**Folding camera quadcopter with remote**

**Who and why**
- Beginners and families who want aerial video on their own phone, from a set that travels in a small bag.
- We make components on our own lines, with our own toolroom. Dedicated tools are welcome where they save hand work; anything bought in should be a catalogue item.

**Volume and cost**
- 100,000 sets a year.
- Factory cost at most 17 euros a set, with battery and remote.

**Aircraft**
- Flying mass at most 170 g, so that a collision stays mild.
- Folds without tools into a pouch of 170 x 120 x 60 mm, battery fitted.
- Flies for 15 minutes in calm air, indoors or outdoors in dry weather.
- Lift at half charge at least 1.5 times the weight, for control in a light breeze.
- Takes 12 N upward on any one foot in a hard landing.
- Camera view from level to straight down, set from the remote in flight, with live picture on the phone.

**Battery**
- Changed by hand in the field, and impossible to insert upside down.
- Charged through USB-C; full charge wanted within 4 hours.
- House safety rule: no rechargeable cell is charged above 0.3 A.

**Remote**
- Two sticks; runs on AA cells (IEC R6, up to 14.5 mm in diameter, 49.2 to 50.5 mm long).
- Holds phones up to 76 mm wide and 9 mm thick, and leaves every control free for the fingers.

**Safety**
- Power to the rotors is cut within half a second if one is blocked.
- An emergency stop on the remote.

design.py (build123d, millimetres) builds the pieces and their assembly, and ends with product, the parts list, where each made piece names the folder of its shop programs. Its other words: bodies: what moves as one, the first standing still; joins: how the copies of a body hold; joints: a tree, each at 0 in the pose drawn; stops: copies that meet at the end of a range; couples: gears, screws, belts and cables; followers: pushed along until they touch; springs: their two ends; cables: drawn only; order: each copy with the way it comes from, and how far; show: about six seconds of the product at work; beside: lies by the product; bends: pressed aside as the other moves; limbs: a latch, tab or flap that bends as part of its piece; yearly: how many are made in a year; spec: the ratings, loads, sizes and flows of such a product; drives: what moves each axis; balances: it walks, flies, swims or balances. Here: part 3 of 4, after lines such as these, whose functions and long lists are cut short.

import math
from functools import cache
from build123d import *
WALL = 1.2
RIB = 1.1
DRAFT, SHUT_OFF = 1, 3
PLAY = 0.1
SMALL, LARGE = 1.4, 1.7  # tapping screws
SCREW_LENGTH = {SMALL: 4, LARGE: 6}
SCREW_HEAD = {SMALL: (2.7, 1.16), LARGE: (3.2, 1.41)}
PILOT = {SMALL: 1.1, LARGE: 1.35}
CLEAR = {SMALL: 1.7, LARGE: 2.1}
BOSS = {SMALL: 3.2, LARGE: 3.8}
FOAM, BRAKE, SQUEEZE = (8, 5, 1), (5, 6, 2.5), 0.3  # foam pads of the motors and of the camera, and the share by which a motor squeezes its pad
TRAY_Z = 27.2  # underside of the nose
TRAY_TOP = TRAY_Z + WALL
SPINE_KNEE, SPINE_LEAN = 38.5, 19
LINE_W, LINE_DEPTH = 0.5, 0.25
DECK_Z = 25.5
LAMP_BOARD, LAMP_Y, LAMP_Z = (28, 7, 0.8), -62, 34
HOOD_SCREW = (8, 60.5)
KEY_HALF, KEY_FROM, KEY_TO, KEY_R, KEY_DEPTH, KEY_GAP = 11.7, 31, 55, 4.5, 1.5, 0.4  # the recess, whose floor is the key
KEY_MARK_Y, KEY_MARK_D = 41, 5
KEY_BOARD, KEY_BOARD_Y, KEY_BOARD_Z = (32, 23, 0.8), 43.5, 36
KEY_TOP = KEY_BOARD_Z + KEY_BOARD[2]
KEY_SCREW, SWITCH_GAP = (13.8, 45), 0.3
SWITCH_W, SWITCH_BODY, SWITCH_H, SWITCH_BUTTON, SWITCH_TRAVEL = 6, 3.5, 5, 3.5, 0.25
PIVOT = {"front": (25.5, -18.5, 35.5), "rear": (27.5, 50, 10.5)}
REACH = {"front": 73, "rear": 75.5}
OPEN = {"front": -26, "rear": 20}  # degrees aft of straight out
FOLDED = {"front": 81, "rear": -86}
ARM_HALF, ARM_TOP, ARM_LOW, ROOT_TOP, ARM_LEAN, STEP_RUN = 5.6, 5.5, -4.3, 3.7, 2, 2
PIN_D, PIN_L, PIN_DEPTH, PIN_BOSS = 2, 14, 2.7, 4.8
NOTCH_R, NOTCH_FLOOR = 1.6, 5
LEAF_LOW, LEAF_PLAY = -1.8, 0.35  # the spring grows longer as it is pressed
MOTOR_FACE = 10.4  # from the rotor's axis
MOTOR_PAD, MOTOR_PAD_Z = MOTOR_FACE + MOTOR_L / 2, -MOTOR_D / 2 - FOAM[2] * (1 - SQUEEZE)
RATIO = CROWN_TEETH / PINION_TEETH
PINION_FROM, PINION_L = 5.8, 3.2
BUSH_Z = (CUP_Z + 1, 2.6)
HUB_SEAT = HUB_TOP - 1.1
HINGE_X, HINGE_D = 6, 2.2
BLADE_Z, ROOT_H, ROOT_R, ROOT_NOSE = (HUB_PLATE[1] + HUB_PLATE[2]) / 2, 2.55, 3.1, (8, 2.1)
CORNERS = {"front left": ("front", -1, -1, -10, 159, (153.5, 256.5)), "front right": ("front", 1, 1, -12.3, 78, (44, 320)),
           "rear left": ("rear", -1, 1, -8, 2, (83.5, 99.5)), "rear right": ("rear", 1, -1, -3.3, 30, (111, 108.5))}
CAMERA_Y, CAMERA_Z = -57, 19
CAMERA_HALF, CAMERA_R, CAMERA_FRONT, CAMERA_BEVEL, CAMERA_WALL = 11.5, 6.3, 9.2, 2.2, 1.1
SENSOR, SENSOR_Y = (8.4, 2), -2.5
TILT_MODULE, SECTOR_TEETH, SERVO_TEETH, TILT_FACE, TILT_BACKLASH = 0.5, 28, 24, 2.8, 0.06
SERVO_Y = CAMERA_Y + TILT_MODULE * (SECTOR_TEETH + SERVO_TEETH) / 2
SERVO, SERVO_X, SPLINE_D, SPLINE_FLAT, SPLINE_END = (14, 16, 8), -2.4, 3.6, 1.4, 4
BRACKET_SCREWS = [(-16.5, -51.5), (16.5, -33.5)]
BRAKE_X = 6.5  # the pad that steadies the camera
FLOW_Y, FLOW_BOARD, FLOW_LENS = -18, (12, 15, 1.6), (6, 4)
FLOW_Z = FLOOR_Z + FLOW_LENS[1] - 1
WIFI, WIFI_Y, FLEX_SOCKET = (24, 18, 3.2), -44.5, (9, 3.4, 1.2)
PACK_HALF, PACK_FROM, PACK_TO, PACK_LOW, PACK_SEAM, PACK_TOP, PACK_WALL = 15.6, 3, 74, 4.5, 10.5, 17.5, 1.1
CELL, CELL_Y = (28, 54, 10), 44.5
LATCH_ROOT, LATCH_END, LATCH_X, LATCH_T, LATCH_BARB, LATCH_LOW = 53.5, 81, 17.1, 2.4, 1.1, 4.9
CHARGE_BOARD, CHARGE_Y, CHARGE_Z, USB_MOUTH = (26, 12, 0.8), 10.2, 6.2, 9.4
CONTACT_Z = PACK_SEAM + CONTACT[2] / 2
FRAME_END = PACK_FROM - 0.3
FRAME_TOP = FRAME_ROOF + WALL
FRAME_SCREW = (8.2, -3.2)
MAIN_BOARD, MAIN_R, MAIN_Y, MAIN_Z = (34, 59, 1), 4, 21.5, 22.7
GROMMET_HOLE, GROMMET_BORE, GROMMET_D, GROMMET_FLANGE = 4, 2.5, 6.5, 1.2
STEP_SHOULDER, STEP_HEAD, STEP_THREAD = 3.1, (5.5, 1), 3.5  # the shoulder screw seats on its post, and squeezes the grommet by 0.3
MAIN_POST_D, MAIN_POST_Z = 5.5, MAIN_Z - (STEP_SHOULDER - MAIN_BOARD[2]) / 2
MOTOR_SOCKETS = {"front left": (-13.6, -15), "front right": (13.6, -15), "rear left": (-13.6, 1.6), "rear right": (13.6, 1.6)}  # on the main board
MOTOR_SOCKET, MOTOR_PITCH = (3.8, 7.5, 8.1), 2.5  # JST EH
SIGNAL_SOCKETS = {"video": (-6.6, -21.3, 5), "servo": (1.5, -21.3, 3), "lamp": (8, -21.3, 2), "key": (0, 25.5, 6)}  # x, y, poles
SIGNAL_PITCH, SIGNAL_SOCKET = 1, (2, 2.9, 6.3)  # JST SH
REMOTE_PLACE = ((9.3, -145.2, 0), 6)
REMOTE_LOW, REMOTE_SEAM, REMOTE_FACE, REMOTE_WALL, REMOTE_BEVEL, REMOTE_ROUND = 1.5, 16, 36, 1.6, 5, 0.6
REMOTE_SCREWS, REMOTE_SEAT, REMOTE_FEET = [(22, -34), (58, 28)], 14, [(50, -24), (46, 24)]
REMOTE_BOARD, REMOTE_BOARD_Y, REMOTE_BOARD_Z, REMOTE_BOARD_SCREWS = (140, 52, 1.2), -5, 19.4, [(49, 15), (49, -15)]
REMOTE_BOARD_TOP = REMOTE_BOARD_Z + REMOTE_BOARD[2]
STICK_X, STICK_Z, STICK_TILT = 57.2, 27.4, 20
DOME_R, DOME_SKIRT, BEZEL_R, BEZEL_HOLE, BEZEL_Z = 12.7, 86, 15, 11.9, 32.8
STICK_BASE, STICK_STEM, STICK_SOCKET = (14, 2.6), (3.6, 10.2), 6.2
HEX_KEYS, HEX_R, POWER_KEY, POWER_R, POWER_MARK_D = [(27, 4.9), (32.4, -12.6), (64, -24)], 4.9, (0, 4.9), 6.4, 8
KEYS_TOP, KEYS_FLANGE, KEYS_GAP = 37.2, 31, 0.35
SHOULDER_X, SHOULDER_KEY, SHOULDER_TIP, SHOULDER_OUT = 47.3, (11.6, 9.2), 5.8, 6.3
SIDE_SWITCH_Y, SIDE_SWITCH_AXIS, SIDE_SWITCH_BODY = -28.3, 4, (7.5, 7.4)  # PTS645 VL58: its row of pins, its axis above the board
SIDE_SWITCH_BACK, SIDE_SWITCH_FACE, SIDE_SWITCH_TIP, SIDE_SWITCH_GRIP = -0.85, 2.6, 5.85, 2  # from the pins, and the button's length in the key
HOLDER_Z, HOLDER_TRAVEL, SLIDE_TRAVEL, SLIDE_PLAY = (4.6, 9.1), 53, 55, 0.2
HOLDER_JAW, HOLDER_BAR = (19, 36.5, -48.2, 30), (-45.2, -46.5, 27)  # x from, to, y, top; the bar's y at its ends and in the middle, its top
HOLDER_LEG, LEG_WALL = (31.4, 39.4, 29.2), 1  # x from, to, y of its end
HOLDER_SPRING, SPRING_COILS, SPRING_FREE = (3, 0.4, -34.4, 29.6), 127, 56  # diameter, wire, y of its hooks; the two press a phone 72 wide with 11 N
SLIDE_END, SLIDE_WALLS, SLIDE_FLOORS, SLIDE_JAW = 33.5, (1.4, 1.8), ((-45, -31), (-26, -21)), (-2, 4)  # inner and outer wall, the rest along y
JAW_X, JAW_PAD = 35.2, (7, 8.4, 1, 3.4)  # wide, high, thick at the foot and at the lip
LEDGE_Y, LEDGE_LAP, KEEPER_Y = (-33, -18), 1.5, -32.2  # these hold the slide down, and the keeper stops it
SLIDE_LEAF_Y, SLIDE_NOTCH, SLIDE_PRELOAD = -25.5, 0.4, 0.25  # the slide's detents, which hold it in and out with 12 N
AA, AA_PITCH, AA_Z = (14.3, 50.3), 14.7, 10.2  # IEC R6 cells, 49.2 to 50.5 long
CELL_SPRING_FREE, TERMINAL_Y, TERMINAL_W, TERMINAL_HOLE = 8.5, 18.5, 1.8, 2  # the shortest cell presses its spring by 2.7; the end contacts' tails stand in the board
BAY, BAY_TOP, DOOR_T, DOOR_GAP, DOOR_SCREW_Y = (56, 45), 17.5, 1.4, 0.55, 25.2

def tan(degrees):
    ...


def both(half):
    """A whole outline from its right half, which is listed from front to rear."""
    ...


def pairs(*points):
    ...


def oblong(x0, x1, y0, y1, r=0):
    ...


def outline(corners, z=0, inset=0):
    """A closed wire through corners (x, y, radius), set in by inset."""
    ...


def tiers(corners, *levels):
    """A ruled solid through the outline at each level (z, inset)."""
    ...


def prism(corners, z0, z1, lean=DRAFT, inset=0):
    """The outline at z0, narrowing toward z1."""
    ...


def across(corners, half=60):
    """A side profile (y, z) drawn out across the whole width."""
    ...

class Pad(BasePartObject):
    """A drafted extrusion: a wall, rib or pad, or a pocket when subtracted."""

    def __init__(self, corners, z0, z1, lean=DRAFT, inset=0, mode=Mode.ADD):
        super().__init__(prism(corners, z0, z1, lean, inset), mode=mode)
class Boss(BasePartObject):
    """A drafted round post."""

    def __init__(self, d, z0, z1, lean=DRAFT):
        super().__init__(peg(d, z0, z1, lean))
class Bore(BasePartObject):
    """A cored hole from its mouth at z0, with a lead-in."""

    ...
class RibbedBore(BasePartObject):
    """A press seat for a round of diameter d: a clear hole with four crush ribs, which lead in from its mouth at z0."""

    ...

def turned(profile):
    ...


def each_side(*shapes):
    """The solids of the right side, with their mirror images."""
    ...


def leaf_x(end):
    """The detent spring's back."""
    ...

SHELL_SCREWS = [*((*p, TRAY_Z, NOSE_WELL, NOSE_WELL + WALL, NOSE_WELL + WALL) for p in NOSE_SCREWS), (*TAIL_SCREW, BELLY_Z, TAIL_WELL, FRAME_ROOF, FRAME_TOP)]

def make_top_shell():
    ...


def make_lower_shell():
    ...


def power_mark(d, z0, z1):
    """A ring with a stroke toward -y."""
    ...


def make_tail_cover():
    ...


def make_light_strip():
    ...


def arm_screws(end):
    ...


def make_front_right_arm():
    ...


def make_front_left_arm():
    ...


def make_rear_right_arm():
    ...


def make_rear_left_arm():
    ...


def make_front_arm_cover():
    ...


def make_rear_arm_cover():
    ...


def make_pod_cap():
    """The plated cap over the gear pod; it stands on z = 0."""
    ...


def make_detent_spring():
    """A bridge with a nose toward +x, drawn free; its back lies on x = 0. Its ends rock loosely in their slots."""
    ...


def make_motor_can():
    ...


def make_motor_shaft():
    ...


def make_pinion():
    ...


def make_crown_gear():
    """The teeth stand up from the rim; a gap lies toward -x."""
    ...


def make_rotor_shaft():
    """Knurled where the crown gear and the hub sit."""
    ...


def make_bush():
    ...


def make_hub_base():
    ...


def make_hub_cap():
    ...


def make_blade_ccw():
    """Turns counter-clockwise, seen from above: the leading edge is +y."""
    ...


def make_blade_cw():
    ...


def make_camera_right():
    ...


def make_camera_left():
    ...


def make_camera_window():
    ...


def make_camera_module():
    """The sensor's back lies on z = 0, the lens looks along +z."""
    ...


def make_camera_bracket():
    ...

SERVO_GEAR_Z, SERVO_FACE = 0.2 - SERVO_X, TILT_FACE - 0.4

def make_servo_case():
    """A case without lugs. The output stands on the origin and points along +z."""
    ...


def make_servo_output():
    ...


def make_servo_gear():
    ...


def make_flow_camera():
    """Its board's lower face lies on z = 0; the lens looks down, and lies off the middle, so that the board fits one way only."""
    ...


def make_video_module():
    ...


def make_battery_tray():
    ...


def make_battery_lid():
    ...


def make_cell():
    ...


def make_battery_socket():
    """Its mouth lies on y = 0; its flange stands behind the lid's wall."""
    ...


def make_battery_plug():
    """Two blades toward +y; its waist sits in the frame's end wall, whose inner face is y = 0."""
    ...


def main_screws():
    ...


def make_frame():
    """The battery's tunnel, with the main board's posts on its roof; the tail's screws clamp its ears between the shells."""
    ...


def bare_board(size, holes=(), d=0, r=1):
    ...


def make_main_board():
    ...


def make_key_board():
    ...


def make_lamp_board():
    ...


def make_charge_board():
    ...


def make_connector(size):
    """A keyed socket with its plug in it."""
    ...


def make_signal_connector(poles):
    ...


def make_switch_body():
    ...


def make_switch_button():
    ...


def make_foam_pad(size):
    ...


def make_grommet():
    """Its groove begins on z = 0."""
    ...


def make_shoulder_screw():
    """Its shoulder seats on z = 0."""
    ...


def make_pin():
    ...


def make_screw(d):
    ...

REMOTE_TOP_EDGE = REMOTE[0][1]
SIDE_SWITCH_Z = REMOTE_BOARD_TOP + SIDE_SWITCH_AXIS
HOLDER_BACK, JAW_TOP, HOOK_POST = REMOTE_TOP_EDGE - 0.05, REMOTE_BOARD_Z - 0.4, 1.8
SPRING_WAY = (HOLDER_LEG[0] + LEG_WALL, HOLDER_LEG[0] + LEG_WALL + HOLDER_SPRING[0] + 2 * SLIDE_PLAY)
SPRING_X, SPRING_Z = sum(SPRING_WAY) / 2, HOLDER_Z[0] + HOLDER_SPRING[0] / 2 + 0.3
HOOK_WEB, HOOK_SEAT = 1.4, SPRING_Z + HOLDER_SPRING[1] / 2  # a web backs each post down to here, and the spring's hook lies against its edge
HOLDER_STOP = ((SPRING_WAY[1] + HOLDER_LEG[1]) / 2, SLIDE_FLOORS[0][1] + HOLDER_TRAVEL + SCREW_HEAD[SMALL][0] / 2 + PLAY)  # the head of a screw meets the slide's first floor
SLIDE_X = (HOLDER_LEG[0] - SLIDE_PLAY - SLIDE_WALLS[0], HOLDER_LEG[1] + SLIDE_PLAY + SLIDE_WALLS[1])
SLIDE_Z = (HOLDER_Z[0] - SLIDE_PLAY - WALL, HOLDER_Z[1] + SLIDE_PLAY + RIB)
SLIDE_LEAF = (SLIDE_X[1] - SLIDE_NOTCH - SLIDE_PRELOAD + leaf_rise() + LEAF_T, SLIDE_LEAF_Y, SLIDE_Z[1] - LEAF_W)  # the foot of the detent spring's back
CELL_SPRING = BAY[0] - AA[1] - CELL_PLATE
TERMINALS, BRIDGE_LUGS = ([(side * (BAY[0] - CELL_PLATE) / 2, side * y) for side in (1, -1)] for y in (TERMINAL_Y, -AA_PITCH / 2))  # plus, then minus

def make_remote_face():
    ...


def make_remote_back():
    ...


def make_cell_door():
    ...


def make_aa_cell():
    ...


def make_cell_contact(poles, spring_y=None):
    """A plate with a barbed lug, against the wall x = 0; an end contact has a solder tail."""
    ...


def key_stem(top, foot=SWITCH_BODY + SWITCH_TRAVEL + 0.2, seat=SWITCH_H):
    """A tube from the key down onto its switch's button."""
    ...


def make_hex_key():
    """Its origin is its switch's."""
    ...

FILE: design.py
def make_round_key():
    flange, top = KEYS_FLANGE - REMOTE_BOARD_TOP, KEYS_TOP - REMOTE_BOARD_TOP
    with BuildPart() as key:
        add(turned([(0, top - WALL), (POWER_R - WALL - PLAY, top - WALL), (POWER_R - WALL, flange - RIB), (POWER_R + 1.1, flange - RIB), (POWER_R + 1.1, flange), (POWER_R, flange),
                    (POWER_R - PLAY, top - 0.4), (POWER_R - 0.5, top), (0, top)]))
        add(key_stem(top - WALL + 0.2))
        add(power_mark(POWER_MARK_D, top - LINE_DEPTH, top), mode=Mode.SUBTRACT)
    return key.part


def make_shoulder_key():
    """Its origin is its switch's; z points out of the case."""
    (wide, high), wall = SHOULDER_KEY, SIDE_SWITCH_Y - REMOTE_TOP_EDGE
    flange, tip = wall - REMOTE_WALL - 0.5, wall + SHOULDER_OUT
    body = lambda inset: Solid.make_loft([outline(oblong(-w / 2, w / 2, lean - high / 2, high / 2 - lean, 1), z, inset) for w, z, lean in (
        (wide, flange - RIB - inset, 0), (wide - 0.2, wall + 0.5, PLAY), (SHOULDER_TIP, tip - inset, 0.4))], ruled=True)
    with BuildPart() as key:
        add(body(0))
        Pad(oblong(-wide / 2 - 0.6, wide / 2 + 0.6, -high / 2 - 1, high / 2 + 1, 1), flange - RIB, flange)
        add(body(WALL), mode=Mode.SUBTRACT)
        add(key_stem(wall + 1.5, SIDE_SWITCH_TIP - SIDE_SWITCH_GRIP, SIDE_SWITCH_TIP))
        Pad(oblong(-3.1, 3.1, 0.8 - high / 2, high / 2 - 0.8), flange - RIB, wall + 1.5, -0.6)
        add(prism(oblong(-wide, wide, -high, high), wall + 1, tip, -0.6) & body(WALL / 2))
        Bore(2.8, SIDE_SWITCH_TIP, tip - WALL, 0.6)
    return key.part


def make_side_switch_body():
    """Its origin lies on its axis, over its pins; the board is toward -y."""
    (wide, high), low = SIDE_SWITCH_BODY, -SIDE_SWITCH_AXIS
    with BuildPart() as body:
        Pad(oblong(-wide / 2, wide / 2, low, low + high), SIDE_SWITCH_BACK, SIDE_SWITCH_FACE, 0)
        for side in (-1, 1):
            Pad(oblong(side * wide / 2, side * (wide / 2 - 0.3), low, 0), SIDE_SWITCH_BACK, -4.2, 0)
        Bore(SWITCH_BUTTON + PLAY, SIDE_SWITCH_FACE, -SWITCH_TRAVEL)
    return body.part


def make_side_switch_button():
    with BuildPart() as button:
        Boss(SWITCH_BUTTON, 0, SIDE_SWITCH_TIP, 0)
    return button.part


def make_stick_base():
    """A two-axis potentiometer stick; its origin is the pivot."""
    wide, top = STICK_BASE
    with BuildPart() as base:
        Pad(oblong(-wide / 2, wide / 2, -wide / 2, wide / 2, 1), REMOTE_BOARD_TOP - STICK_Z, top, 0)
        with PolarLocations(0, 2, 0, 180):
            Pad(oblong(wide / 2, wide / 2 + 2.8, -4.5, 4.5), REMOTE_BOARD_TOP - STICK_Z, top - 0.8, 0)
        Sphere(STICK_STEM[0] + 0.05, mode=Mode.SUBTRACT)
        Bore(STICK_STEM[0] + 3.4, top, 1.5, 20)
    return base.part


def make_stick_lever():
    with BuildPart() as lever:
        Sphere(STICK_STEM[0])
        Boss(STICK_STEM[0], 0, STICK_STEM[1], 0)
    return lever.part


def make_stick_dome():
    """A ball cap about the stick's pivot, with the socket for a thumb pin on top."""
    with BuildPart() as dome:
        Sphere(DOME_R)
        Sphere(DOME_R - WALL, mode=Mode.SUBTRACT)
        split(bisect_by=Plane.XY.offset(DOME_R * math.cos(math.radians(DOME_SKIRT))))
        Boss(STICK_STEM[0] + 2.6, STICK_SOCKET, DOME_R - 1, -DRAFT)
        Boss(4.6, DOME_R - 1, DOME_R + 0.6, 5)
        RibbedBore(STICK_STEM[0], STICK_SOCKET, STICK_STEM[1])
        Bore(1.6, DOME_R + 0.6, STICK_STEM[1] + 1)
    return dome.part


def holder_front(inset=0):
    """Two hollow jaws and the bowed bar between them."""
    (x0, x1, y, top), (end_y, mid_y, bar_top), low = HOLDER_JAW, HOLDER_BAR, HOLDER_Z[0] - bool(inset)
    block = lambda corners, top: tiers(corners, (low, inset), (top - 0.6 - inset, inset + (top - 0.6 - inset - low) * tan(DRAFT)), (top - inset, inset + 0.9))
    jaw = [(x0, y, 1.4), (x1, y, 2), (x1, HOLDER_BACK, 1.2), (x0, HOLDER_BACK, 1.2)]
    return [block(both([(0, mid_y, 250), (x0 + 5, end_y), (x0 + 5, HOLDER_BACK)]), bar_top), *each_side(block(jaw, top))]


def leg_channel():
    """The room of the right spring, which opens downward and at the leg's end."""
    end = HOLDER_LEG[2]
    room = prism(oblong(*SPRING_WAY, REMOTE_TOP_EDGE + 0.4, end + 2), HOLDER_Z[0], HOLDER_Z[1] - LEG_WALL, 0.6)
    return room & across([(-50, 0), (end + 0.45, 0), (end + 0.45 - 20 * tan(SHUT_OFF), 20), (-50, 20)])


def make_phone_holder():
    """The upper jaws of the phone's clamp, on two legs that run in the slide."""
    (x0, x1, end), (low, top) = HOLDER_LEG, HOLDER_Z
    with BuildPart() as leg:
        Pad(oblong(x0, x1, REMOTE_TOP_EDGE - 0.8, end), low, top, 0.6)
        Pad(oblong(x0 + PLAY, x1 - PLAY, REMOTE_TOP_EDGE - 0.8, SLIDE_FLOORS[0][1] - PLAY), top, SLIDE_Z[1], 0.6)  # the phone's rest, level with the sleeves
        Pad(oblong(JAW_X - 1, SLIDE_X[1] - 0.2, HOLDER_BACK - 2.2, HOLDER_BACK), low, JAW_TOP + 0.4)  # backs the pad, and covers the case's notch
        Pad(oblong(SPRING_WAY[1] + LEG_WALL, x1 - LEG_WALL, REMOTE_TOP_EDGE + 1, HOLDER_STOP[1] - BOSS[SMALL] / 2), low, top - LEG_WALL, 0.6, mode=Mode.SUBTRACT)
        add(leg_channel(), mode=Mode.SUBTRACT)
        with Locations(HOLDER_STOP):
            Bore(PILOT[SMALL], low, top, lead=0.2)
        with Locations((SPRING_X, HOLDER_SPRING[2] - HOOK_POST / 2)):
            Boss(HOOK_POST, low + PLAY, top - 0.8, -0.6)
        Pad(oblong(SPRING_X - HOOK_WEB / 2, SPRING_X + HOOK_WEB / 2, REMOTE_TOP_EDGE, HOLDER_SPRING[2] - HOOK_POST / 2), HOOK_SEAT, top - 0.8, -0.6)
    with BuildPart() as holder:
        add([*holder_front(), *each_side(leg.part)])
        add(holder_front(WALL), mode=Mode.SUBTRACT)
    return holder.part


def sleeve_rooms():
    """The way of the right leg: under the sleeve's roof, which opens downward, and over its floors, which opens upward."""
    (x0, x1, _), low, top = HOLDER_LEG, SLIDE_Z[0], SLIDE_Z[1] + 1
    plan, lean = oblong(x0 - SLIDE_PLAY, x1 + SLIDE_PLAY, REMOTE_TOP_EDGE - 8, SLIDE_END - LEG_WALL), (top - low) * tan(SHUT_OFF)
    floors = [across([(y0, low), (y1, low), (y1 + lean, top), (y0 - lean, top)]) for y0, y1 in SLIDE_FLOORS]
    roofed = prism(plan, HOLDER_Z[1] + SLIDE_PLAY, low, -0.6).cut(*floors).solids()
    return [room for room in roofed if room.center().Y > REMOTE_TOP_EDGE], [prism(plan, HOLDER_Z[0] - SLIDE_PLAY, top, -0.6) & floor for floor in floors]


def make_holder_slide():
    """Two sleeves on a tie bar. Drawn out, their jaws hold the phone a finger's width from the shoulder keys."""
    (x0, x1), (low, top), (roofed, floored), (face, heel), half = SLIDE_X, SLIDE_Z, sleeve_rooms(), SLIDE_JAW, JAW_PAD[0] / 2
    with BuildPart() as jaw:
        Pad(oblong(JAW_X - half, JAW_X + half, face, heel), top, JAW_TOP)
        Pad(oblong(JAW_X - half + 1.3, JAW_X + half - 1.3, face + REMOTE_WALL, heel + 1), top, JAW_TOP, -DRAFT, mode=Mode.SUBTRACT)
        add(across([(heel, top + 1), (heel, JAW_TOP), (face + REMOTE_WALL + 0.6, JAW_TOP)]), mode=Mode.SUBTRACT)
    with BuildPart() as sleeve:
        Pad(oblong(x0, x1, REMOTE_TOP_EDGE, SLIDE_END), low, top, 0.6)
        add(jaw.part)
        Pad(oblong(x1 - PLAY - SLIDE_WALLS[1], x1 - PLAY, KEEPER_Y + SLIDE_TRAVEL + PLAY / 2, SLIDE_END - PLAY), top, top + 3.5, 0.6)  # meets the keeper
        add([*roofed, *floored], mode=Mode.SUBTRACT)
        way = oblong(HOLDER_STOP[0] - SCREW_HEAD[SMALL][0] / 2 - 0.25, HOLDER_LEG[1] + SLIDE_PLAY, SLIDE_FLOORS[1][0] - 1, SLIDE_FLOORS[1][1] + 1)
        Pad(way, low, HOLDER_Z[0], 0, mode=Mode.SUBTRACT)  # lets the stop screw pass
        with Locations(*((x1 - SLIDE_NOTCH + NOTCH_R, SLIDE_LEAF_Y + y) for y in (0, SLIDE_TRAVEL))):
            Bore(2 * NOTCH_R, low, top + 4, -0.6)  # detents
        with Locations((SPRING_X, HOLDER_SPRING[3] + HOOK_POST / 2)):
            Boss(HOOK_POST, HOLDER_Z[0] - 0.6, top - 0.8, -0.6)
        Pad(oblong(SPRING_X - HOOK_WEB / 2, SPRING_X + HOOK_WEB / 2, HOLDER_SPRING[3] + HOOK_POST / 2, SLIDE_END - LEG_WALL / 2), HOOK_SEAT, top - 0.8, -0.6)
    with BuildPart() as slide:
        add(each_side(sleeve.part))
        bar = [(x1, SLIDE_FLOORS[0][0], 1), (x1, REMOTE_TOP_EDGE + 0.3), (x0, REMOTE_TOP_EDGE + 0.3), (x0, REMOTE_TOP_EDGE - 0.3)]
        Pad(both(bar), low, HOLDER_Z[0] - SLIDE_PLAY, 0.6)
        Pad(oblong(PLAY - x1, x1 - PLAY, SLIDE_FLOORS[0][0] + PLAY, REMOTE_TOP_EDGE - 0.4, 1), low, REMOTE_LOW)  # stiffens the bar against a pull on the jaws
    return slide.part


def make_jaw_pad():
    """A soft wedge whose lip leans over the phone's edge; its back lies on z = 0, its foot on y = 0."""
    wide, high, foot, lip = JAW_PAD
    with BuildPart() as pad:
        Pad(oblong(-wide / 2, wide / 2, 0, high, 0.4), 0, lip)
        add(across([(0, 0), (high, 0), (high, lip - 1), (high - 1.2, lip, 0.8), (0, foot)]), mode=Mode.INTERSECT)
    return pad.part


def make_holder_spring():
    d, wire, near, far = HOLDER_SPRING
    with BuildPart() as spring:
        Boss(d, 0, far - near, 0)
        Bore(d - 2 * wire, 0, far - near)
    return spring.part


REMOTE_HOLES = [(x, y - REMOTE_BOARD_Y) for x, y in pairs(*REMOTE_BOARD_SCREWS)]


def make_remote_board():
    with BuildPart() as board:
        add(bare_board(REMOTE_BOARD, REMOTE_HOLES, CLEAR[LARGE], 5))
        with Locations(*((x, y - REMOTE_BOARD_Y) for x, y in TERMINALS)):
            Bore(TERMINAL_HOLE, 0, REMOTE_BOARD[2])
    return board.part


# ================================================================ places
FLIP = Location((0, 0, 0), (180, 0, 0))
ALONG_X = Location((0, 0, 0), (0, 90, 0))
TO_NOSE = Location((0, 0, 0), (90, 0, 0))
CAMERA_AT = Location((0, CAMERA_Y, CAMERA_Z))
SERVO_AT = Plane((SERVO_X, SERVO_Y, CAMERA_Z), x_dir=(0, 1, 0), z_dir=(1, 0, 0)).location
BOARD_TOP = MAIN_Z + MAIN_BOARD[2]
SWITCH_AT = Location((0, KEY_MARK_Y, KEY_TOP))
REMOTE_AT = Location(*REMOTE_PLACE)
STICKS_AT = [REMOTE_AT * Location((side * STICK_X, 0, STICK_Z)) for side in (-1, 1)]
KEYS_AT = [REMOTE_AT * Location((x, y, REMOTE_BOARD_TOP)) for x, y in [*pairs(*HEX_KEYS), POWER_KEY]]
SHOULDERS_AT = [REMOTE_AT * Location((side * SHOULDER_X, SIDE_SWITCH_Y, SIDE_SWITCH_Z)) * TO_NOSE for side in (-1, 1)]
SPRINGS_AT = [REMOTE_AT * Location((side * SPRING_X, HOLDER_SPRING[3], SPRING_Z)) * TO_NOSE for side in (-1, 1)]
JAW_PADS_AT = [REMOTE_AT * Location((side * JAW_X, y, SLIDE_Z[1]), turn) * Location((0, 0, 0), (90 - DRAFT, 0, 0))
               for y, turn in ((SLIDE_JAW[0], 0), (HOLDER_BACK - (SLIDE_Z[1] - HOLDER_Z[0]) * tan(DRAFT), 180)) for side in (-1, 1)]
SLIDE_LEAVES_AT = [REMOTE_AT * Location(at, 180 * (at[0] > 0)) for at in pairs(SLIDE_LEAF)]
CELLS_AT = [REMOTE_AT * Location((0, k * AA_PITCH, AA_Z), 180 * (k == 0)) * Location((CELL_SPRING - BAY[0] / 2, 0, 0)) * ALONG_X for k in (-1, 0, 1)]
BRIDGES_AT = [REMOTE_AT * Location((0, 0, AA_Z), turn) * Location((BAY[0] / 2, -AA_PITCH / 2, 0)) for turn in (0, 180)]
PLUS_AT, MINUS_AT = (REMOTE_AT * Location((0, 0, AA_Z), turn) * Location((BAY[0] / 2, AA_PITCH, 0)) for turn in (0, 180))


def arm_heading(corner):
    _, side, _, angle, _, _ = CORNERS[corner]
    return angle if side > 0 else 180 - angle


def arm_at(corner):
    end, side = CORNERS[corner][:2]
    x, y, z = PIVOT[end]
    return Location((side * x, y, z), arm_heading(corner))


def pod_at(corner, z=0):
    return arm_at(corner) * Location((REACH[CORNERS[corner][0]], 0, z))


def motor_at(corner, back=MOTOR_FACE):
    return pod_at(corner) * Location((-back, 0, 0)) * ALONG_X


def hub_at(corner, z=0):
    return Location(pod_at(corner, z).position, CORNERS[corner][4])


def blade_at(corner, k):
    return Location((hub_at(corner) * Location(((1 - 2 * k) * HINGE_X, 0, BLADE_Z))).position, CORNERS[corner][5][k])


def leaf_at(corner):
    end, side = CORNERS[corner][:2]
    return Location((side * leaf_x(end), PIVOT[end][1], PIVOT[end][2] + LEAF_LOW), 90 - 90 * side)


def pin_at(corner):
    return Location(arm_at(corner).position + Vector(0, 0, ARM_LOW - PLAY - PIN_DEPTH))


def blades(sense):
    return [(corner, k) for corner in CORNERS for k in (0, 1) if CORNERS[corner][2] == sense]


if __name__ == "__main__":
    small_screw, large_screw, shoulder_screw, bush, pin, grommet = make_screw(SMALL), make_screw(LARGE), make_shoulder_screw(), make_bush(), make_pin(), make_grommet()

    front_cover, rear_cover, pod_cap, leaf = make_front_arm_cover(), make_rear_arm_cover(), make_pod_cap(), make_detent_spring()
    can, motor_shaft, pinion, crown, shaft = make_motor_can(), make_motor_shaft(), make_pinion(), make_crown_gear(), make_rotor_shaft()
    hub_base, hub_cap, blade_cw, blade_ccw, motor_plug = make_hub_base(), make_hub_cap(), make_blade_cw(), make_blade_ccw(), make_connector(MOTOR_SOCKET)
    switch, button, hex_key, shoulder_key, dome, stick_base, stick_lever = make_switch_body(), make_switch_button(), make_hex_key(), make_shoulder_key(), make_stick_dome(), make_stick_base(), make_stick_lever()
    aa_cell, holder_spring, jaw_pad, foam, side_switch, side_button = make_aa_cell(), make_holder_spring(), make_jaw_pad(), make_foam_pad(FOAM), make_side_switch_body(), make_side_switch_button()
    signal = {name: Location((x, MAIN_Y + y, BOARD_TOP)) * make_signal_connector(poles) for name, (x, y, poles) in SIGNAL_SOCKETS.items()}
    assembly = Compound(children=[
        Location() * make_lower_shell(),  # Lower shell-1
        Location() * make_top_shell(),  # Top shell-1
        Location() * make_tail_cover(),  # Tail cover-1
        Location() * make_light_strip(),  # Light strip-1
        Location() * make_frame(),  # Battery frame-1
        arm_at("front left") * make_front_left_arm(),  # Front left arm-1
        arm_at("front right") * make_front_right_arm(),  # Front right arm-1
        arm_at("rear left") * make_rear_left_arm(),  # Rear left arm-1
        arm_at("rear right") * make_rear_right_arm(),  # Rear right arm-1
        *[arm_at(c) * front_cover for c in CORNERS if "front" in c],  # Front arm cover with leg
        *[arm_at(c) * rear_cover for c in CORNERS if "rear" in c],  # Rear arm cover with foot
        *[arm_at(c) * Location((x, y, ARM_LOW - WALL)) * FLIP * small_screw for c in CORNERS for x, y in arm_screws(CORNERS[c][0])],  # Arm screw
        *[pin_at(c) * pin for c in CORNERS],  # Pivot pin
        *[place * leaf for place in [*map(leaf_at, CORNERS), *SLIDE_LEAVES_AT]],  # Detent spring
        *[motor_at(c) * can for c in CORNERS],  # Motor can
        *[pod_at(c) * Location((-MOTOR_PAD, 0, MOTOR_PAD_Z)) * foam for c in CORNERS],  # Motor pad
        *[motor_at(c) * motor_shaft for c in CORNERS],  # Motor shaft
        *[motor_at(c, PINION_FROM + PINION_L) * pinion for c in CORNERS],  # Pinion
        *[pod_at(c) * crown for c in CORNERS],  # Crown gear
        *[pod_at(c) * shaft for c in CORNERS],  # Rotor shaft
        *[pod_at(c, z) * bush for c in CORNERS for z in BUSH_Z],  # Bush
        *[pod_at(c, ARM_TOP) * pod_cap for c in CORNERS],  # Pod cap
        *[hub_at(c) * hub_base for c in CORNERS],  # Hub base
        *[hub_at(c) * hub_cap for c in CORNERS],  # Hub cap
        *[hub_at(c, HUB_SEAT) * small_screw for c in CORNERS],  # Hub screw
        *[blade_at(c, k) * blade_cw for c, k in blades(-1)],  # Propeller blade CW
        *[blade_at(c, k) * blade_ccw for c, k in blades(1)],  # Propeller blade CCW
        Location() * make_camera_bracket(),  # Camera bracket-1
        CAMERA_AT * make_camera_left(),  # Camera housing left-1
        CAMERA_AT * make_camera_right(),  # Camera housing right-1
        CAMERA_AT * Location((0, -CAMERA_FRONT, 0)) * TO_NOSE * make_camera_window(),  # Camera window-1
        CAMERA_AT * Location((0, SENSOR_Y, 0)) * TO_NOSE * make_camera_module(),  # Front camera-1
        Location((BRAKE_X, CAMERA_Y, TRAY_Z)) * FLIP * make_foam_pad(BRAKE),  # Camera pad-1
        SERVO_AT * make_servo_case(),  # Servo case-1
        SERVO_AT * make_servo_output(),  # Servo output-1
        SERVO_AT * Location((0, 0, SERVO_GEAR_Z)) * make_servo_gear(),  # Servo gear-1
        SERVO_AT * Location((0, 0, SERVO_GEAR_Z + SERVO_FACE)) * small_screw,  # Servo screw-1
        *[Location((x, y, TRAY_TOP)) * large_screw for x, y in BRACKET_SCREWS],  # Bracket screw
        Location((0, FLOW_Y, FLOW_Z)) * make_flow_camera(),  # Optical flow camera-1
        Location((0, WIFI_Y, TRAY_TOP)) * make_video_module(),  # Wi-Fi video module-1
        Location((0, LAMP_Y, LAMP_Z)) * TO_NOSE * make_lamp_board(),  # Lamp board-1
        Location((0, MAIN_Y, MAIN_Z)) * make_main_board(),  # Main board-1
        *[Location((x, y, MAIN_Z)) * grommet for x, y in main_screws()],  # Board grommet
        *[Location((x, y, MAIN_POST_Z)) * shoulder_screw for x, y in main_screws()],  # Board screw
        *[Location((x, MAIN_Y + y, BOARD_TOP)) * motor_plug for x, y in MOTOR_SOCKETS.values()],  # Motor connector
        signal["video"],  # Video connector-1
        signal["servo"],  # Servo connector-1
        signal["lamp"],  # Lamp connector-1
        signal["key"],  # Key connector-1
        *[Location((x, y, FRAME_TOP)) * large_screw for x, y in pairs(FRAME_SCREW)],  # Frame screw
        Location((0, FRAME_END + 0.2, CONTACT_Z)) * make_battery_plug(),  # Battery plug-1
        Location((0, KEY_BOARD_Y, KEY_BOARD_Z)) * make_key_board(),  # Key board-1
        SWITCH_AT * switch,  # Power switch body-1
        SWITCH_AT * button,  # Power switch button-1
        *[Location((x, y, KEY_BOARD_Z)) * FLIP * small_screw for x, y in pairs(KEY_SCREW)],  # Key board screw
        *[Location((x, y, DECK_Z - WALL)) * FLIP * large_screw for x, y in pairs(HOOD_SCREW)],  # Tail cover screw
        *[Location((x, y, seat)) * FLIP * large_screw for x, y, _, seat, _, _ in pairs(*SHELL_SCREWS)],  # Shell screw
        Location() * make_battery_tray(),  # Battery tray-1
        Location() * make_battery_lid(),  # Battery lid-1
        Location((0, CELL_Y, PACK_LOW + PACK_WALL)) * make_cell(),  # Battery cell-1
        Location((0, CHARGE_Y, CHARGE_Z)) * make_charge_board(),  # Charge board-1
        Location((0, PACK_FROM, CONTACT_Z)) * make_battery_socket(),  # Battery socket-1
        REMOTE_AT * make_remote_face(),  # Remote face-1
        REMOTE_AT * make_remote_back(),  # Remote back-1
        REMOTE_AT * Location((0, REMOTE_BOARD_Y, REMOTE_BOARD_Z)) * make_remote_board(),  # Remote board-1
        *[REMOTE_AT * Location((x, y, REMOTE_BOARD_TOP)) * large_screw for x, y in pairs(*REMOTE_BOARD_SCREWS)],  # Remote board screw
        *[REMOTE_AT * Location((x, y, REMOTE_SEAT)) * FLIP * large_screw for x, y in pairs(*REMOTE_SCREWS)],  # Remote case screw
        *[place * stick_base for place in STICKS_AT],  # Stick base
        *[place * stick_lever for place in STICKS_AT],  # Stick lever
        *[place * dome for place in STICKS_AT],  # Stick dome
        *[place * switch for place in KEYS_AT],  # Key switch body
        *[place * button for place in KEYS_AT],  # Key switch button
        *[place * hex_key for place in KEYS_AT[:-1]],  # Hexagonal key
        KEYS_AT[-1] * make_round_key(),  # Round key-1
        *[place * side_switch for place in SHOULDERS_AT],  # Side switch body
        *[place * side_button for place in SHOULDERS_AT],  # Side switch button
        *[place * shoulder_key for place in SHOULDERS_AT],  # Shoulder key
        REMOTE_AT * make_phone_holder(),  # Phone holder-1
        REMOTE_AT * make_holder_slide(),  # Holder slide-1
        *[REMOTE_AT * Location((x, y, HOLDER_Z[0])) * FLIP * small_screw for x, y in pairs(HOLDER_STOP)],  # Holder stop screw
        *[place * jaw_pad for place in JAW_PADS_AT],  # Jaw pad
        *[place * holder_spring for place in SPRINGS_AT],  # Holder spring
        *[place * aa_cell for place in CELLS_AT],  # AA cell
        BRIDGES_AT[0] * make_cell_contact(2, AA_PITCH / 2),  # Right bridge contact-1
        BRIDGES_AT[1] * make_cell_contact(2, -AA_PITCH / 2),  # Left bridge contact-1
        PLUS_AT * make_cell_contact(1),  # Plus contact-1
        MINUS_AT * make_cell_contact(1, 0),  # Minus contact-1
        REMOTE_AT * make_cell_door(),  # Cell door-1
        *[REMOTE_AT * Location((0, y, REMOTE_LOW)) * FLIP * large_screw for y in (-DOOR_SCREW_Y, DOOR_SCREW_Y)],  # Cell door screw
    ])


# ================================================================ product
ORANGE, BLACK, GREY = "#ff4a26 plastic", "#242625 plastic", "#3d4341 plastic"
MOTOR = "coreless motor 8.5 x 20, shaft 1, 3.7 V, 53500 rpm, 0.3 ohm"
SERVO_NAME = "micro servo 2 g, 3.7 V, 0.02 N m, with potentiometer"
SWITCH_NAME = "surface-mount push switch, 6 square, 5 high, 1.6 N"
SIDE_SWITCH_NAME = "right-angle push switch PTS645 VL58, through-hole, 1.6 N"
SWITCHES = {"Power": SWITCH_NAME, "Key": SWITCH_NAME, "Side": SIDE_SWITCH_NAME}
COIL = f"conical spring, {CELL_SPRING_FREE} free and 2 closed"
STICK_NAME = "two-axis thumb stick with centring springs and 5 k potentiometers"


def made(folder, material, finish, **more):
    return {"folder": folder, "material": material, "finish": finish, **more}


def bought(name, material, finish, grams, **more):
    return {"bought": name, "material": material, "finish": finish, "grams": grams, **more}


def screw(d):
    return {"bought": f"TAPPING {d}x{SCREW_LENGTH[d]}"}


def copies(piece, count, first=1):
    return [f"{piece}-{k}" for k in range(first, first + count)]


def spot(place, *local):
    return [round(v, 3) for v in (place * Location(local or (0, 0, 0))).position]


def way(place, *local):
    return [round(v, 5) for v in (place * Location(local)).position - place.position]


def wrapped(angle):
    return round((angle + 180) % 360 - 180, 1)


pieces = {
    "Top shell": made("top_shell", "ABS", ORANGE), "Lower shell": made("lower_shell", "ABS", ORANGE), "Tail cover": made("tail_cover", "ABS", ORANGE),
    "Light strip": made("light_strip", "PC", "white plastic"), "Battery frame": made("frame", "ABS", BLACK),
    **{f"{corner.capitalize()} arm": made(corner.replace(" ", "_") + "_arm", "ABS", BLACK) for corner in CORNERS},
    "Front arm cover with leg": made("front_arm_cover", "ABS", BLACK), "Rear arm cover with foot": made("rear_arm_cover", "ABS", BLACK),
    "Pod cap": made("pod_cap", "ABS", "chrome"), "Crown gear": made("crown_gear", "acetal (POM)", "white plastic"),
    "Rotor shaft": made("rotor_shaft", "stainless steel 304", "steel"), "Detent spring": made("detent_spring", "stainless spring steel 301", "steel", flexible=True),
    "Hub base": made("hub_base", "PA6", GREY), "Hub cap": made("hub_cap", "ABS", GREY),
    "Propeller blade CW": made("blade_cw", "PP", GREY), "Propeller blade CCW": made("blade_ccw", "PP", GREY),
    "Camera bracket": made("camera_bracket", "ABS", GREY), "Camera housing left": made("camera_left", "ABS", BLACK), "Camera housing right": made("camera_right", "ABS", BLACK),
    "Camera window": made("camera_window", "PC", "clear"), "Servo gear": made("servo_gear", "acetal (POM)", "white plastic"),
    "Battery tray": made("battery_tray", "ABS", ORANGE), "Battery lid": made("battery_lid", "ABS", ORANGE),
    **{f"{name} board": made(f"{name.lower()}_board", "FR4", "green") for name in ("Main", "Key", "Lamp", "Charge", "Remote")},
    **{name: made(name.lower().replace(" ", "_"), "ABS", GREY) for name in ("Remote face", "Remote back", "Cell door")},
    **{name: made(name.lower().replace(" ", "_"), "ABS", BLACK) for name in ("Hexagonal key", "Round key", "Shoulder key", "Stick dome", "Phone holder", "Holder slide")},
    "Jaw pad": made("jaw_pad", "TPE", "black rubber"), "Holder spring": made("holder_spring", "spring steel", "steel"), "AA cell": {"bought": "CELL AA"},
    "Stick base": bought(STICK_NAME, "PA6", "black plastic", 4), "Stick lever": bought(STICK_NAME, "acetal (POM)", "black plastic", 0.4),
    **{f"{name} contact": bought(f"AA cell contact, {name.lower()}, with barbed lug and {more}, nickel-plated spring steel", "spring steel", "nickel", grams, flexible=True)
       for name, more, grams in (("Right bridge", COIL, 0.9), ("Left bridge", COIL, 0.9), ("Plus", "solder tail", 0.3), ("Minus", f"solder tail, {COIL}", 0.6))},
    "Motor can": bought(MOTOR, "steel, nickel plated", "nickel", 4.9), "Motor shaft": bought(MOTOR, "stainless steel", "steel", 0.18),
    "Pinion": bought("motor pinion, module 0.4, 9 teeth, bore 1", "brass", "brass", 0.23),
    "Bush": bought("sintered bronze bush 2 x 4 x 2.5", "sintered bronze", "bronze", 0.16),
    **{f"{name} pad": bought("self-adhesive foam pad {} x {} x {}".format(*size), "foam", "black rubber", 0.01) for name, size in (("Motor", FOAM), ("Camera", BRAKE))},
    "Pivot pin": bought(f"hinge pin {PIN_D} x {PIN_L}, knurled over 2.5 at one end", "stainless steel", "steel", 0.35),
    "Board grommet": bought(f"rubber grommet for a {GROMMET_HOLE} mm hole, {GROMMET_HOLE} x {GROMMET_BORE}, {MAIN_BOARD[2]} mm panel", "rubber", "black rubber", 0.1, flexible=True),
    "Board screw": bought(f"shoulder tapping screw for dampers, {LARGE} x {STEP_THREAD}, shoulder {GROMMET_BORE - PLAY:.1f} x {STEP_SHOULDER}, head {STEP_HEAD[0]}", "steel, zinc plated", "zinc steel", 0.33,
                          threads=[{"male": True, "d": LARGE, "pitch": -0.6, "from": [0, 0, 0], "to": [0, 0, -STEP_THREAD]}]),
    "Servo case": bought(SERVO_NAME, "ABS", "black plastic", 2), "Servo output": bought(SERVO_NAME, "acetal (POM)", "white plastic", 0.1),
    "Front camera": bought("camera module 720p with lens and flat cable, 3.3 V 0.2 W", "PC", "black plastic", 0.6),
    "Optical flow camera": bought("optical flow camera module with lens and flat cable, 3.3 V 0.1 W", "PC", "black plastic", 0.7),
    "Wi-Fi video module": bought("Wi-Fi video module for two cameras, 2.4 GHz, 3.7 V 0.8 W", "FR4", "#1d4f91 plastic", 2.2),
    "Motor connector": bought("JST EH connector, 2 poles, 3 A, socket with plug", "PA6", "white plastic", 0.25),
    **{f"{name.capitalize()} connector": bought(f"JST SH connector, {poles} poles, 1 A, socket with plug", "PA6", "white plastic", 0.1) for name, (_, _, poles) in SIGNAL_SOCKETS.items()},
    **{f"{name} switch body": bought(sold, "PA6", "black plastic", 0.25) for name, sold in SWITCHES.items()},
    **{f"{name} switch button": bought(sold, "acetal (POM)", "grey plastic", 0.04) for name, sold in SWITCHES.items()},
    "Battery cell": bought("lithium polymer pouch cell 102854, 3.7 V, 1.6 Ah, 15 C, with protection board and thermistor", "foil pouch, lithium polymer", "silver foil", 31),
    "Battery plug": bought("blade battery plug, 2 poles, 15 A", "PA6", "black plastic", 0.5), "Battery socket": bought("blade battery socket, 2 poles, 15 A", "PA6", "black plastic", 0.6),
    **{f"{name} screw": screw(SMALL) for name in ("Arm", "Hub", "Servo", "Key board", "Holder stop")},
    **{f"{name} screw": screw(LARGE) for name in ("Bracket", "Frame", "Tail cover", "Shell", "Remote board", "Remote case", "Cell door")},
}

UP, DOWN = [0, 0, 1], [0, 0, -1]
# A motor gives 0.65 mN m an ampere, the crown gear passes 88%, the blades' drag coefficient is 0.035. Hover: 41 g a rotor at 6700 rpm, 3.4 mN m, 1.6 A.
# Full, with 80 mohm in each motor's lead, switch and shunt, and 45 in the pack: 80 g at 9300 rpm and 3 A on a fresh cell, twice the weight; 69 g at 8600 rpm and 2.6 A at 3.7 V, 1.7 times the weight.
ROTOR_TORQUE, ROTOR_PEAK, ROTOR_SPEED = 0.0047, 0.0064, 9300 * 6  # lasting at 2.2 A
STOW_SWING, STOW_SPLAY = 88, {"front": 14, "rear": -14}  # stowed blades lie side by side over their arm, turned a little away from the body
BLADE_SWING = (-100, 122)  # back and forward from straight out, until the blade meets its hub
bodies, joins, joints, couples, stops, drives, arm_groups = {"fuselage": []}, [], [], [], [], [], []
opened, folded, stowed, spread, spinning = {}, {}, {}, {}, {}


def put(*names, come=UP, travel=30, **more):
    return {"put": list(names), "from": come, "travel": travel, **more}


for n, (corner, (end, side, sense, angle, hub_angle, headings)) in enumerate(CORNERS.items(), 1):
    arm, cover = f"{corner.capitalize()} arm-1", f"{'Front arm cover with leg' if end == 'front' else 'Rear arm cover with foot'}-{(n - 1) % 2 + 1}"
    (low_bush, top_bush), screws = copies("Bush", 2, 2 * n - 1), copies("Arm screw", 3, 3 * n - 2)
    can_n, axle, pinion_n, crown_n, shaft_n, cap, base, clamp, hub_screw, leaf_n, pad_n = (f"{p}-{n}" for p in (
        "Motor can", "Motor shaft", "Pinion", "Crown gear", "Rotor shaft", "Pod cap", "Hub base", "Hub cap", "Hub screw", "Detent spring", "Motor pad"))
    pair = [f"Propeller blade {'CCW' if sense > 0 else 'CW'}-{blades(sense).index((corner, k)) + 1}" for k in (0, 1)]
    fold, rotor, motor, outward = f"{corner} fold", f"{corner} rotor", f"{corner} motor", way(arm_at(corner), 1, 0, 0)
    bodies.update({f"{corner} arm": [arm, cover, *screws, low_bush, top_bush, can_n, pad_n, cap], f"{corner} hub": [crown_n, shaft_n, base, clamp, hub_screw], f"{corner} armature": [axle, pinion_n]})
    joins += [[top_bush, arm, "press"], [low_bush, cover, "press"], [cap, arm, "glue"], [can_n, arm, "glue"], [pad_n, cover, "glue"], [pinion_n, axle, "press"],
              [crown_n, shaft_n, "press"], [base, shaft_n, "press"], [f"Pivot pin-{n}", "Lower shell-1", "press"]]
    opened[fold], folded[fold] = round(OPEN[end] - angle, 1), round(FOLDED[end] - angle, 1)
    joints += [{"name": fold, "type": "hinge", "on": "fuselage", "moves": f"{corner} arm", "at": spot(arm_at(corner)), "axis": [0, 0, side], "range": sorted((opened[fold], folded[fold])), "holds_by": [leaf_n, arm]},
               {"name": rotor, "type": "hinge", "on": f"{corner} arm", "moves": f"{corner} hub", "at": spot(pod_at(corner)), "axis": [0, 0, sense]},
               {"name": motor, "type": "hinge", "on": f"{corner} arm", "moves": f"{corner} armature", "at": spot(motor_at(corner)), "axis": outward}]
    if end == "front":  # the leg passes where the open rear arm stands
        rear = corner.replace("front", "rear")
        joints[-3]["after"] = {f"{rear} fold": round(FOLDED["rear"] - CORNERS[rear][3], 1)}
    stops += [{"joint": fold, "at": at[fold], "between": [arm, "Top shell-1" if end == "front" else "Lower shell-1"]} for at in (opened, folded)]
    couples.append({"follows": motor, "drive": rotor, "ratio": -sense * RATIO, "between": [pinion_n, crown_n]})
    drives.append({"joint": rotor, "by": [can_n, axle], "rated": ROTOR_TORQUE, "peak": ROTOR_PEAK, "speed": ROTOR_SPEED})
    stowed[rotor] = sense * wrapped(arm_heading(corner) + 90 + side * STOW_SPLAY[end] - hub_angle)
    spinning[rotor] = stowed[rotor] + 720
    straight = [sense * wrapped(hub_angle + 180 * k - headings[k]) for k in (0, 1)]
    for k, blade in enumerate(pair):
        name = f"{corner} blade {k + 1}"
        bodies[name], spread[name], stowed[name] = [blade], straight[k], straight[k] + sense * (1 - 2 * k) * STOW_SWING
        joints.append({"name": name, "type": "hinge", "on": f"{corner} hub", "moves": name, "at": spot(blade_at(corner, k)), "axis": [0, 0, sense], "holds_by": "load",
                       "range": [straight[k] + swing for swing in BLADE_SWING], "after": {f"{corner} blade {2 - k}": straight[1 - k]}})
    arm_groups += [{"group": f"{corner} motor", "steps": [{"put": [can_n, axle]}, put(pinion_n, come=outward, travel=6)]},
                   {"group": f"{corner} gear", "steps": [{"put": [shaft_n]}, put(crown_n, come=DOWN, travel=10)]},
                   {"group": f"{corner} cover", "steps": [{"put": [cover]}, put(low_bush, pad_n, travel=6)]},
                   {"group": f"{corner} arm", "steps": [{"put": [arm]}, put(top_bush, come=DOWN, travel=12), put(f"@{corner} motor", come=DOWN, travel=12), put(f"@{corner} gear", come=DOWN, travel=18),
                                                        put(f"@{corner} cover", come=DOWN, travel=8), put(*screws, come=DOWN, travel=6), put(cap, travel=8), put(base, travel=6), put(*pair, travel=6),
                                                        put(clamp, travel=4), put(hub_screw, travel=6)]}]

TILT = 90
CAMERA = ["Camera housing left-1", "Camera housing right-1", "Camera window-1", "Front camera-1"]
PACK_COPIES = ["Battery tray-1", "Battery lid-1", "Battery cell-1", "Charge board-1", "Battery socket-1"]
CONNECTORS = [*copies("Motor connector", 4), *(f"{name.capitalize()} connector-1" for name in SIGNAL_SOCKETS)]
bodies.update({"camera": CAMERA, "servo output": ["Servo output-1", "Servo gear-1", "Servo screw-1"], "battery": PACK_COPIES, "power button": ["Power switch button-1"]})
# The window, the video module and the cell stick on double-sided tape, the motors in their saddles with epoxy; the pack's weld is ultrasonic, and its energy director is left out
# The servo is shut in between its cradle and the tray's ribs. The camera's pad presses the trunnions into their bearings, and its 3 mN m of friction hold the tilt within the gears' backlash.
joins += [["Camera housing left-1", "Camera housing right-1", "glue"], ["Camera window-1", "Camera housing right-1", "glue"], ["Front camera-1", "Camera housing right-1", "glue"],
          ["Camera pad-1", "Lower shell-1", "glue"], ["Optical flow camera-1", "Lower shell-1", "glue"], ["Wi-Fi video module-1", "Lower shell-1", "glue"],
          ["Lamp board-1", "Lower shell-1", "glue"], ["Battery lid-1", "Battery tray-1", "weld"], ["Battery cell-1", "Battery tray-1", "glue"], ["Charge board-1", "Battery tray-1", "glue"],
          ["Battery socket-1", "Battery lid-1", "glue"], ["Battery plug-1", "Battery frame-1", "glue"], ["Power switch body-1", "Key board-1", "solder"], *([c, "Main board-1", "solder"] for c in CONNECTORS)]
LATCH_PRESS, KEY_PRESS, KEY_HINGE = 4.6, 3.1, KEY_TO - 3.5
joints += [{"name": "camera tilt", "type": "hinge", "on": "fuselage", "moves": "camera", "at": spot(CAMERA_AT), "axis": [1, 0, 0], "range": [0, TILT]},
           {"name": "servo", "type": "hinge", "on": "fuselage", "moves": "servo output", "at": spot(SERVO_AT), "axis": [1, 0, 0]},
           {"name": "battery", "type": "slide", "on": "fuselage", "moves": "battery", "at": [0, PACK_TO, PACK_SEAM], "axis": [0, 1, 0], "range": [0, PACK_TO - PACK_FROM + 2], "comes_out": True,
            "after": {"left latch": LATCH_PRESS, "right latch": LATCH_PRESS}, "holds_by": ["Battery tray-1", "Lower shell-1"]},
           {"name": "power switch", "type": "slide", "on": "fuselage", "moves": "power button", "at": spot(SWITCH_AT), "axis": DOWN, "range": [0, SWITCH_TRAVEL]}]
couples.append({"follows": "servo", "drive": "camera tilt", "ratio": -SECTOR_TEETH / SERVO_TEETH, "between": ["Servo gear-1", "Camera housing right-1"]})
drives.append({"joint": "camera tilt", "by": ["Servo case-1", "Servo output-1"], "rated": 0.01, "peak": 0.02, "speed": 300})
limbs = [{"name": f"{name} latch", "of": "Battery tray-1", "box": [[min(xs), LATCH_ROOT + 2.5, LATCH_LOW - 0.5], [max(xs), LATCH_END + 1, PACK_SEAM + 0.5]],
          "at": [side * (LATCH_X + LATCH_T / 2), LATCH_ROOT + 2.5, PACK_SEAM], "axis": [0, 0, side], "range": [0, LATCH_PRESS]}
         for name, side in (("left", -1), ("right", 1)) for xs in [(side * (LATCH_X - 0.5), side * (LATCH_X + LATCH_T + LATCH_BARB + 0.2))]]
limbs.append({"name": "power key", "of": "Tail cover-1", "box": [[KEY_GAP - KEY_HALF - 0.05, KEY_FROM - 0.5, SPINE_KNEE + 2], [KEY_HALF - KEY_GAP + 0.05, KEY_HINGE, 48]],
              "at": [0, KEY_HINGE, 42.2], "axis": [1, 0, 0], "range": [0, KEY_PRESS]})

# The remote: keys and domes are pressed onto their switches and sticks, the board is screwed into the back and soldered to the end contacts from above, and the face closes over it.
OUTWARD = way(REMOTE_AT, 0, -1, 0)
CONTACTS = [f"{name} contact-1" for name in ("Right bridge", "Left bridge", "Plus", "Minus")]
KEYS = [*((key, "Key", n, at) for n, (key, at) in enumerate(zip([*copies("Hexagonal key", 6), "Round key-1"], KEYS_AT), 1)),
        *((f"Shoulder key-{n}", "Side", n, at) for n, at in enumerate(SHOULDERS_AT, 1))]
SLIDE, HOLDER, SLIDE_LEAVES = ["Holder slide-1", *copies("Jaw pad", 2)], ["Phone holder-1", *copies("Jaw pad", 2, 3), *copies("Holder stop screw", 2)], copies("Detent spring", 2, 5)
remote = ["Remote back-1", "Remote face-1", "Remote board-1", "Cell door-1", *CONTACTS, *copies("AA cell", 3), *copies("Stick base", 2), *copies("Key switch body", 7), *copies("Side switch body", 2),
          *copies("Remote board screw", 4), *copies("Remote case screw", 4), *copies("Cell door screw", 2), *HOLDER, *SLIDE, *copies("Holder spring", 2), *SLIDE_LEAVES]
board_steps = [{"put": ["Remote board-1"]}]
for key, kind, n, at in KEYS:
    name, body, button = key.lower().replace("-", " "), f"{kind} switch body-{n}", f"{kind} switch button-{n}"
    bodies[name] = [key, button]
    joins += [[key, button, "press"], [body, "Remote board-1", "solder"]]
    joints.append({"name": name, "type": "slide", "on": "fuselage", "moves": name, "at": spot(at), "axis": way(at, 0, 0, -1), "range": [0, SWITCH_TRAVEL]})
    board_steps += [put(body, button, travel=5), put(key, come=way(at, 0, 0, 1), travel=5)]
    remote += bodies[name]
for n, (name, at) in enumerate(zip(("roll and pitch stick", "yaw and throttle stick"), STICKS_AT), 1):
    base, lever, dome_n = (f"{piece}-{n}" for piece in ("Stick base", "Stick lever", "Stick dome"))
    bodies[name] = [lever, dome_n]
    joins += [[dome_n, lever, "press"], [base, "Remote board-1", "solder"]]
    joints.append({"name": name, "type": "ball", "on": "fuselage", "moves": name, "at": spot(at), "axis": UP, "holds_by": [base, lever], "range": [-STICK_TILT, STICK_TILT]})
    board_steps += [put(base, lever, travel=5), put(dome_n, travel=12)]
    remote += bodies[name]
bodies.update({"holder slide": SLIDE, "phone holder": HOLDER})
joins += [*([contact, "Remote back-1", "press"] for contact in CONTACTS), *([contact, "Remote board-1", "solder"] for contact in CONTACTS[2:]),
          *([pad, jaw[0], "glue"] for jaw in (SLIDE, HOLDER) for pad in jaw[1:3])]
pulled = {"type": "slide", "at": spot(REMOTE_AT, 0, REMOTE_TOP_EDGE, HOLDER_Z[0]), "axis": OUTWARD}
joints += [{"name": "holder slide", "on": "fuselage", "moves": "holder slide", **pulled, "range": [0, SLIDE_TRAVEL], "holds_by": [SLIDE_LEAVES[0], "Holder slide-1"]},
           {"name": "phone holder", "on": "holder slide", "moves": "phone holder", **pulled, "range": [0, HOLDER_TRAVEL]}]
stops += [{"joint": joint, "at": at, "between": [other, "Holder slide-1"]} for joint, at, other in (
    ("holder slide", 0, "Remote back-1"), ("holder slide", SLIDE_TRAVEL, "Remote face-1"), ("phone holder", 0, "Phone holder-1"), ("phone holder", HOLDER_TRAVEL, "Holder stop screw-1"))]
springs = [{"copy": f"Holder spring-{n}", "from": ["holder slide", spot(at)], "to": ["phone holder", spot(at, 0, 0, HOLDER_SPRING[3] - HOLDER_SPRING[2])]} for n, at in enumerate(SPRINGS_AT, 1)]
remote_order = [
    {"group": "remote board", "steps": board_steps},
    {"group": "phone holder", "steps": [{"put": ["Phone holder-1"]}, put(*HOLDER[1:3], come=way(REMOTE_AT, 0, 1, 0), travel=6), put(*copies("Holder spring", 2), come=DOWN, travel=8)]},
    {"group": "phone clamp", "steps": [{"put": ["Holder slide-1"]}, put(*SLIDE[1:], come=OUTWARD, travel=6), put("@phone holder", come=OUTWARD, travel=76), put(*HOLDER[3:], come=DOWN, travel=8)]},
    {"group": "remote", "steps": [{"put": ["Remote back-1"]}, put(*CONTACTS, come=DOWN, travel=24), put("@phone clamp", come=OUTWARD, travel=80), put(*SLIDE_LEAVES, travel=14),
                                  put("@remote board", travel=10), put(*copies("Remote board screw", 4), travel=20), put("Remote face-1", travel=32),
                                  put(*copies("Remote case screw", 4), come=DOWN, travel=22), put(*copies("AA cell", 3), come=DOWN, travel=20), put("Cell door-1", come=DOWN, travel=8),
                                  put(*copies("Cell door screw", 2), come=DOWN, travel=8)]},
    put("@remote", travel=50),
]

order = [
    *arm_groups,
    {"group": "camera", "steps": [{"put": ["Camera housing right-1"]}, put("Front camera-1", come=[-1, 0, 0], travel=10), put("Camera housing left-1", come=[-1, 0, 0], travel=8), put("Camera window-1", come=[0, -1, 0], travel=4)]},
    {"group": "servo", "steps": [{"put": ["Servo case-1", "Servo output-1"]}, put("Servo gear-1", come=[1, 0, 0], travel=6), put("Servo screw-1", come=[1, 0, 0], travel=6)]},
    {"group": "tilt drive", "steps": [{"put": ["@camera"]}, put("@servo", come=[0, 1, 0], travel=6)]},
    {"group": "camera mount", "steps": [{"put": ["Camera bracket-1"]}, put("@tilt drive", travel=18)]},
    {"group": "main board", "steps": [{"put": ["Main board-1"]}, put(*CONNECTORS, travel=5), put(*copies("Board grommet", 4), travel=5)]},
    {"group": "key board", "steps": [{"put": ["Key board-1"]}, put("Power switch body-1", "Power switch button-1", travel=5)]},
    {"group": "tail", "steps": [{"put": ["Tail cover-1"]}, put("@key board", come=DOWN, travel=18), put(*copies("Key board screw", 2), come=DOWN, travel=14)]},
    {"group": "top", "steps": [{"put": ["Top shell-1"]}, put("@tail", come=[0, 1, 0], travel=50), put(*copies("Tail cover screw", 2), come=DOWN, travel=14)]},
    {"group": "frame", "steps": [{"put": ["Battery frame-1"]}, put("Battery plug-1", come=DOWN, travel=14)]},
    {"group": "battery lid", "steps": [{"put": ["Battery lid-1"]}, put("Battery socket-1", come=DOWN, travel=8)]},
    {"group": "battery", "steps": [{"put": ["Battery tray-1"]}, put("Battery cell-1", "Charge board-1", travel=12), put("@battery lid", travel=12)]},
    {"put": ["Lower shell-1"]}, put("Camera pad-1", come=DOWN, travel=6), put("@camera mount", come=DOWN, travel=28), put(*copies("Bracket screw", 2), travel=16),
    put("Optical flow camera-1", "Wi-Fi video module-1", "Lamp board-1", travel=40), put("@frame", travel=36), put(*copies("Frame screw", 2)),
    put("@main board"), put(*copies("Board screw", 4)), put(*copies("Pivot pin", 4), travel=40), put(*copies("Detent spring", 4), travel=36),
    *(put(f"@{corner} arm", travel=60) for corner in reversed(CORNERS)), put("Light strip-1", travel=12), put("@top", travel=45),
    put(*copies("Shell screw", 6), come=DOWN, travel=35), put("@battery", come=[0, 1, 0], travel=78),
    *remote_order,
]


def lead(d, colour, first, last, *runs):
    """A cable that leaves along first and arrives along last, through runs of (body, place, points)."""
    spots = [(body, (place * Location(point)).position) for body, place, points in runs for point in points]
    steps = [(b - a).normalized() for (_, a), (_, b) in zip(spots, spots[1:])]
    heads = [Vector(first), *((a + b).normalized() for a, b in zip(steps, steps[1:])), Vector(last)]
    return {"d": d, "finish": f"{colour} plastic", "through": [[body, [round(v, 2) for v in at], [round(v, 3) for v in head]] for (body, at), head in zip(spots, heads)]}


def fixed(*points, side=1):
    return "fuselage", Location(), [(side * x, y, z) for x, y, z in points]


def cores(*colours):
    """The cores of a plug, each with its place from the plug's middle."""
    return [((k - (len(colours) - 1) / 2) * SIGNAL_PITCH, colour) for k, colour in enumerate(colours)]


def socket_top(name, dx=0):
    x, y, _ = SIGNAL_SOCKETS[name]
    return x + dx, MAIN_Y + y, BOARD_TOP + SIGNAL_SOCKET[2]
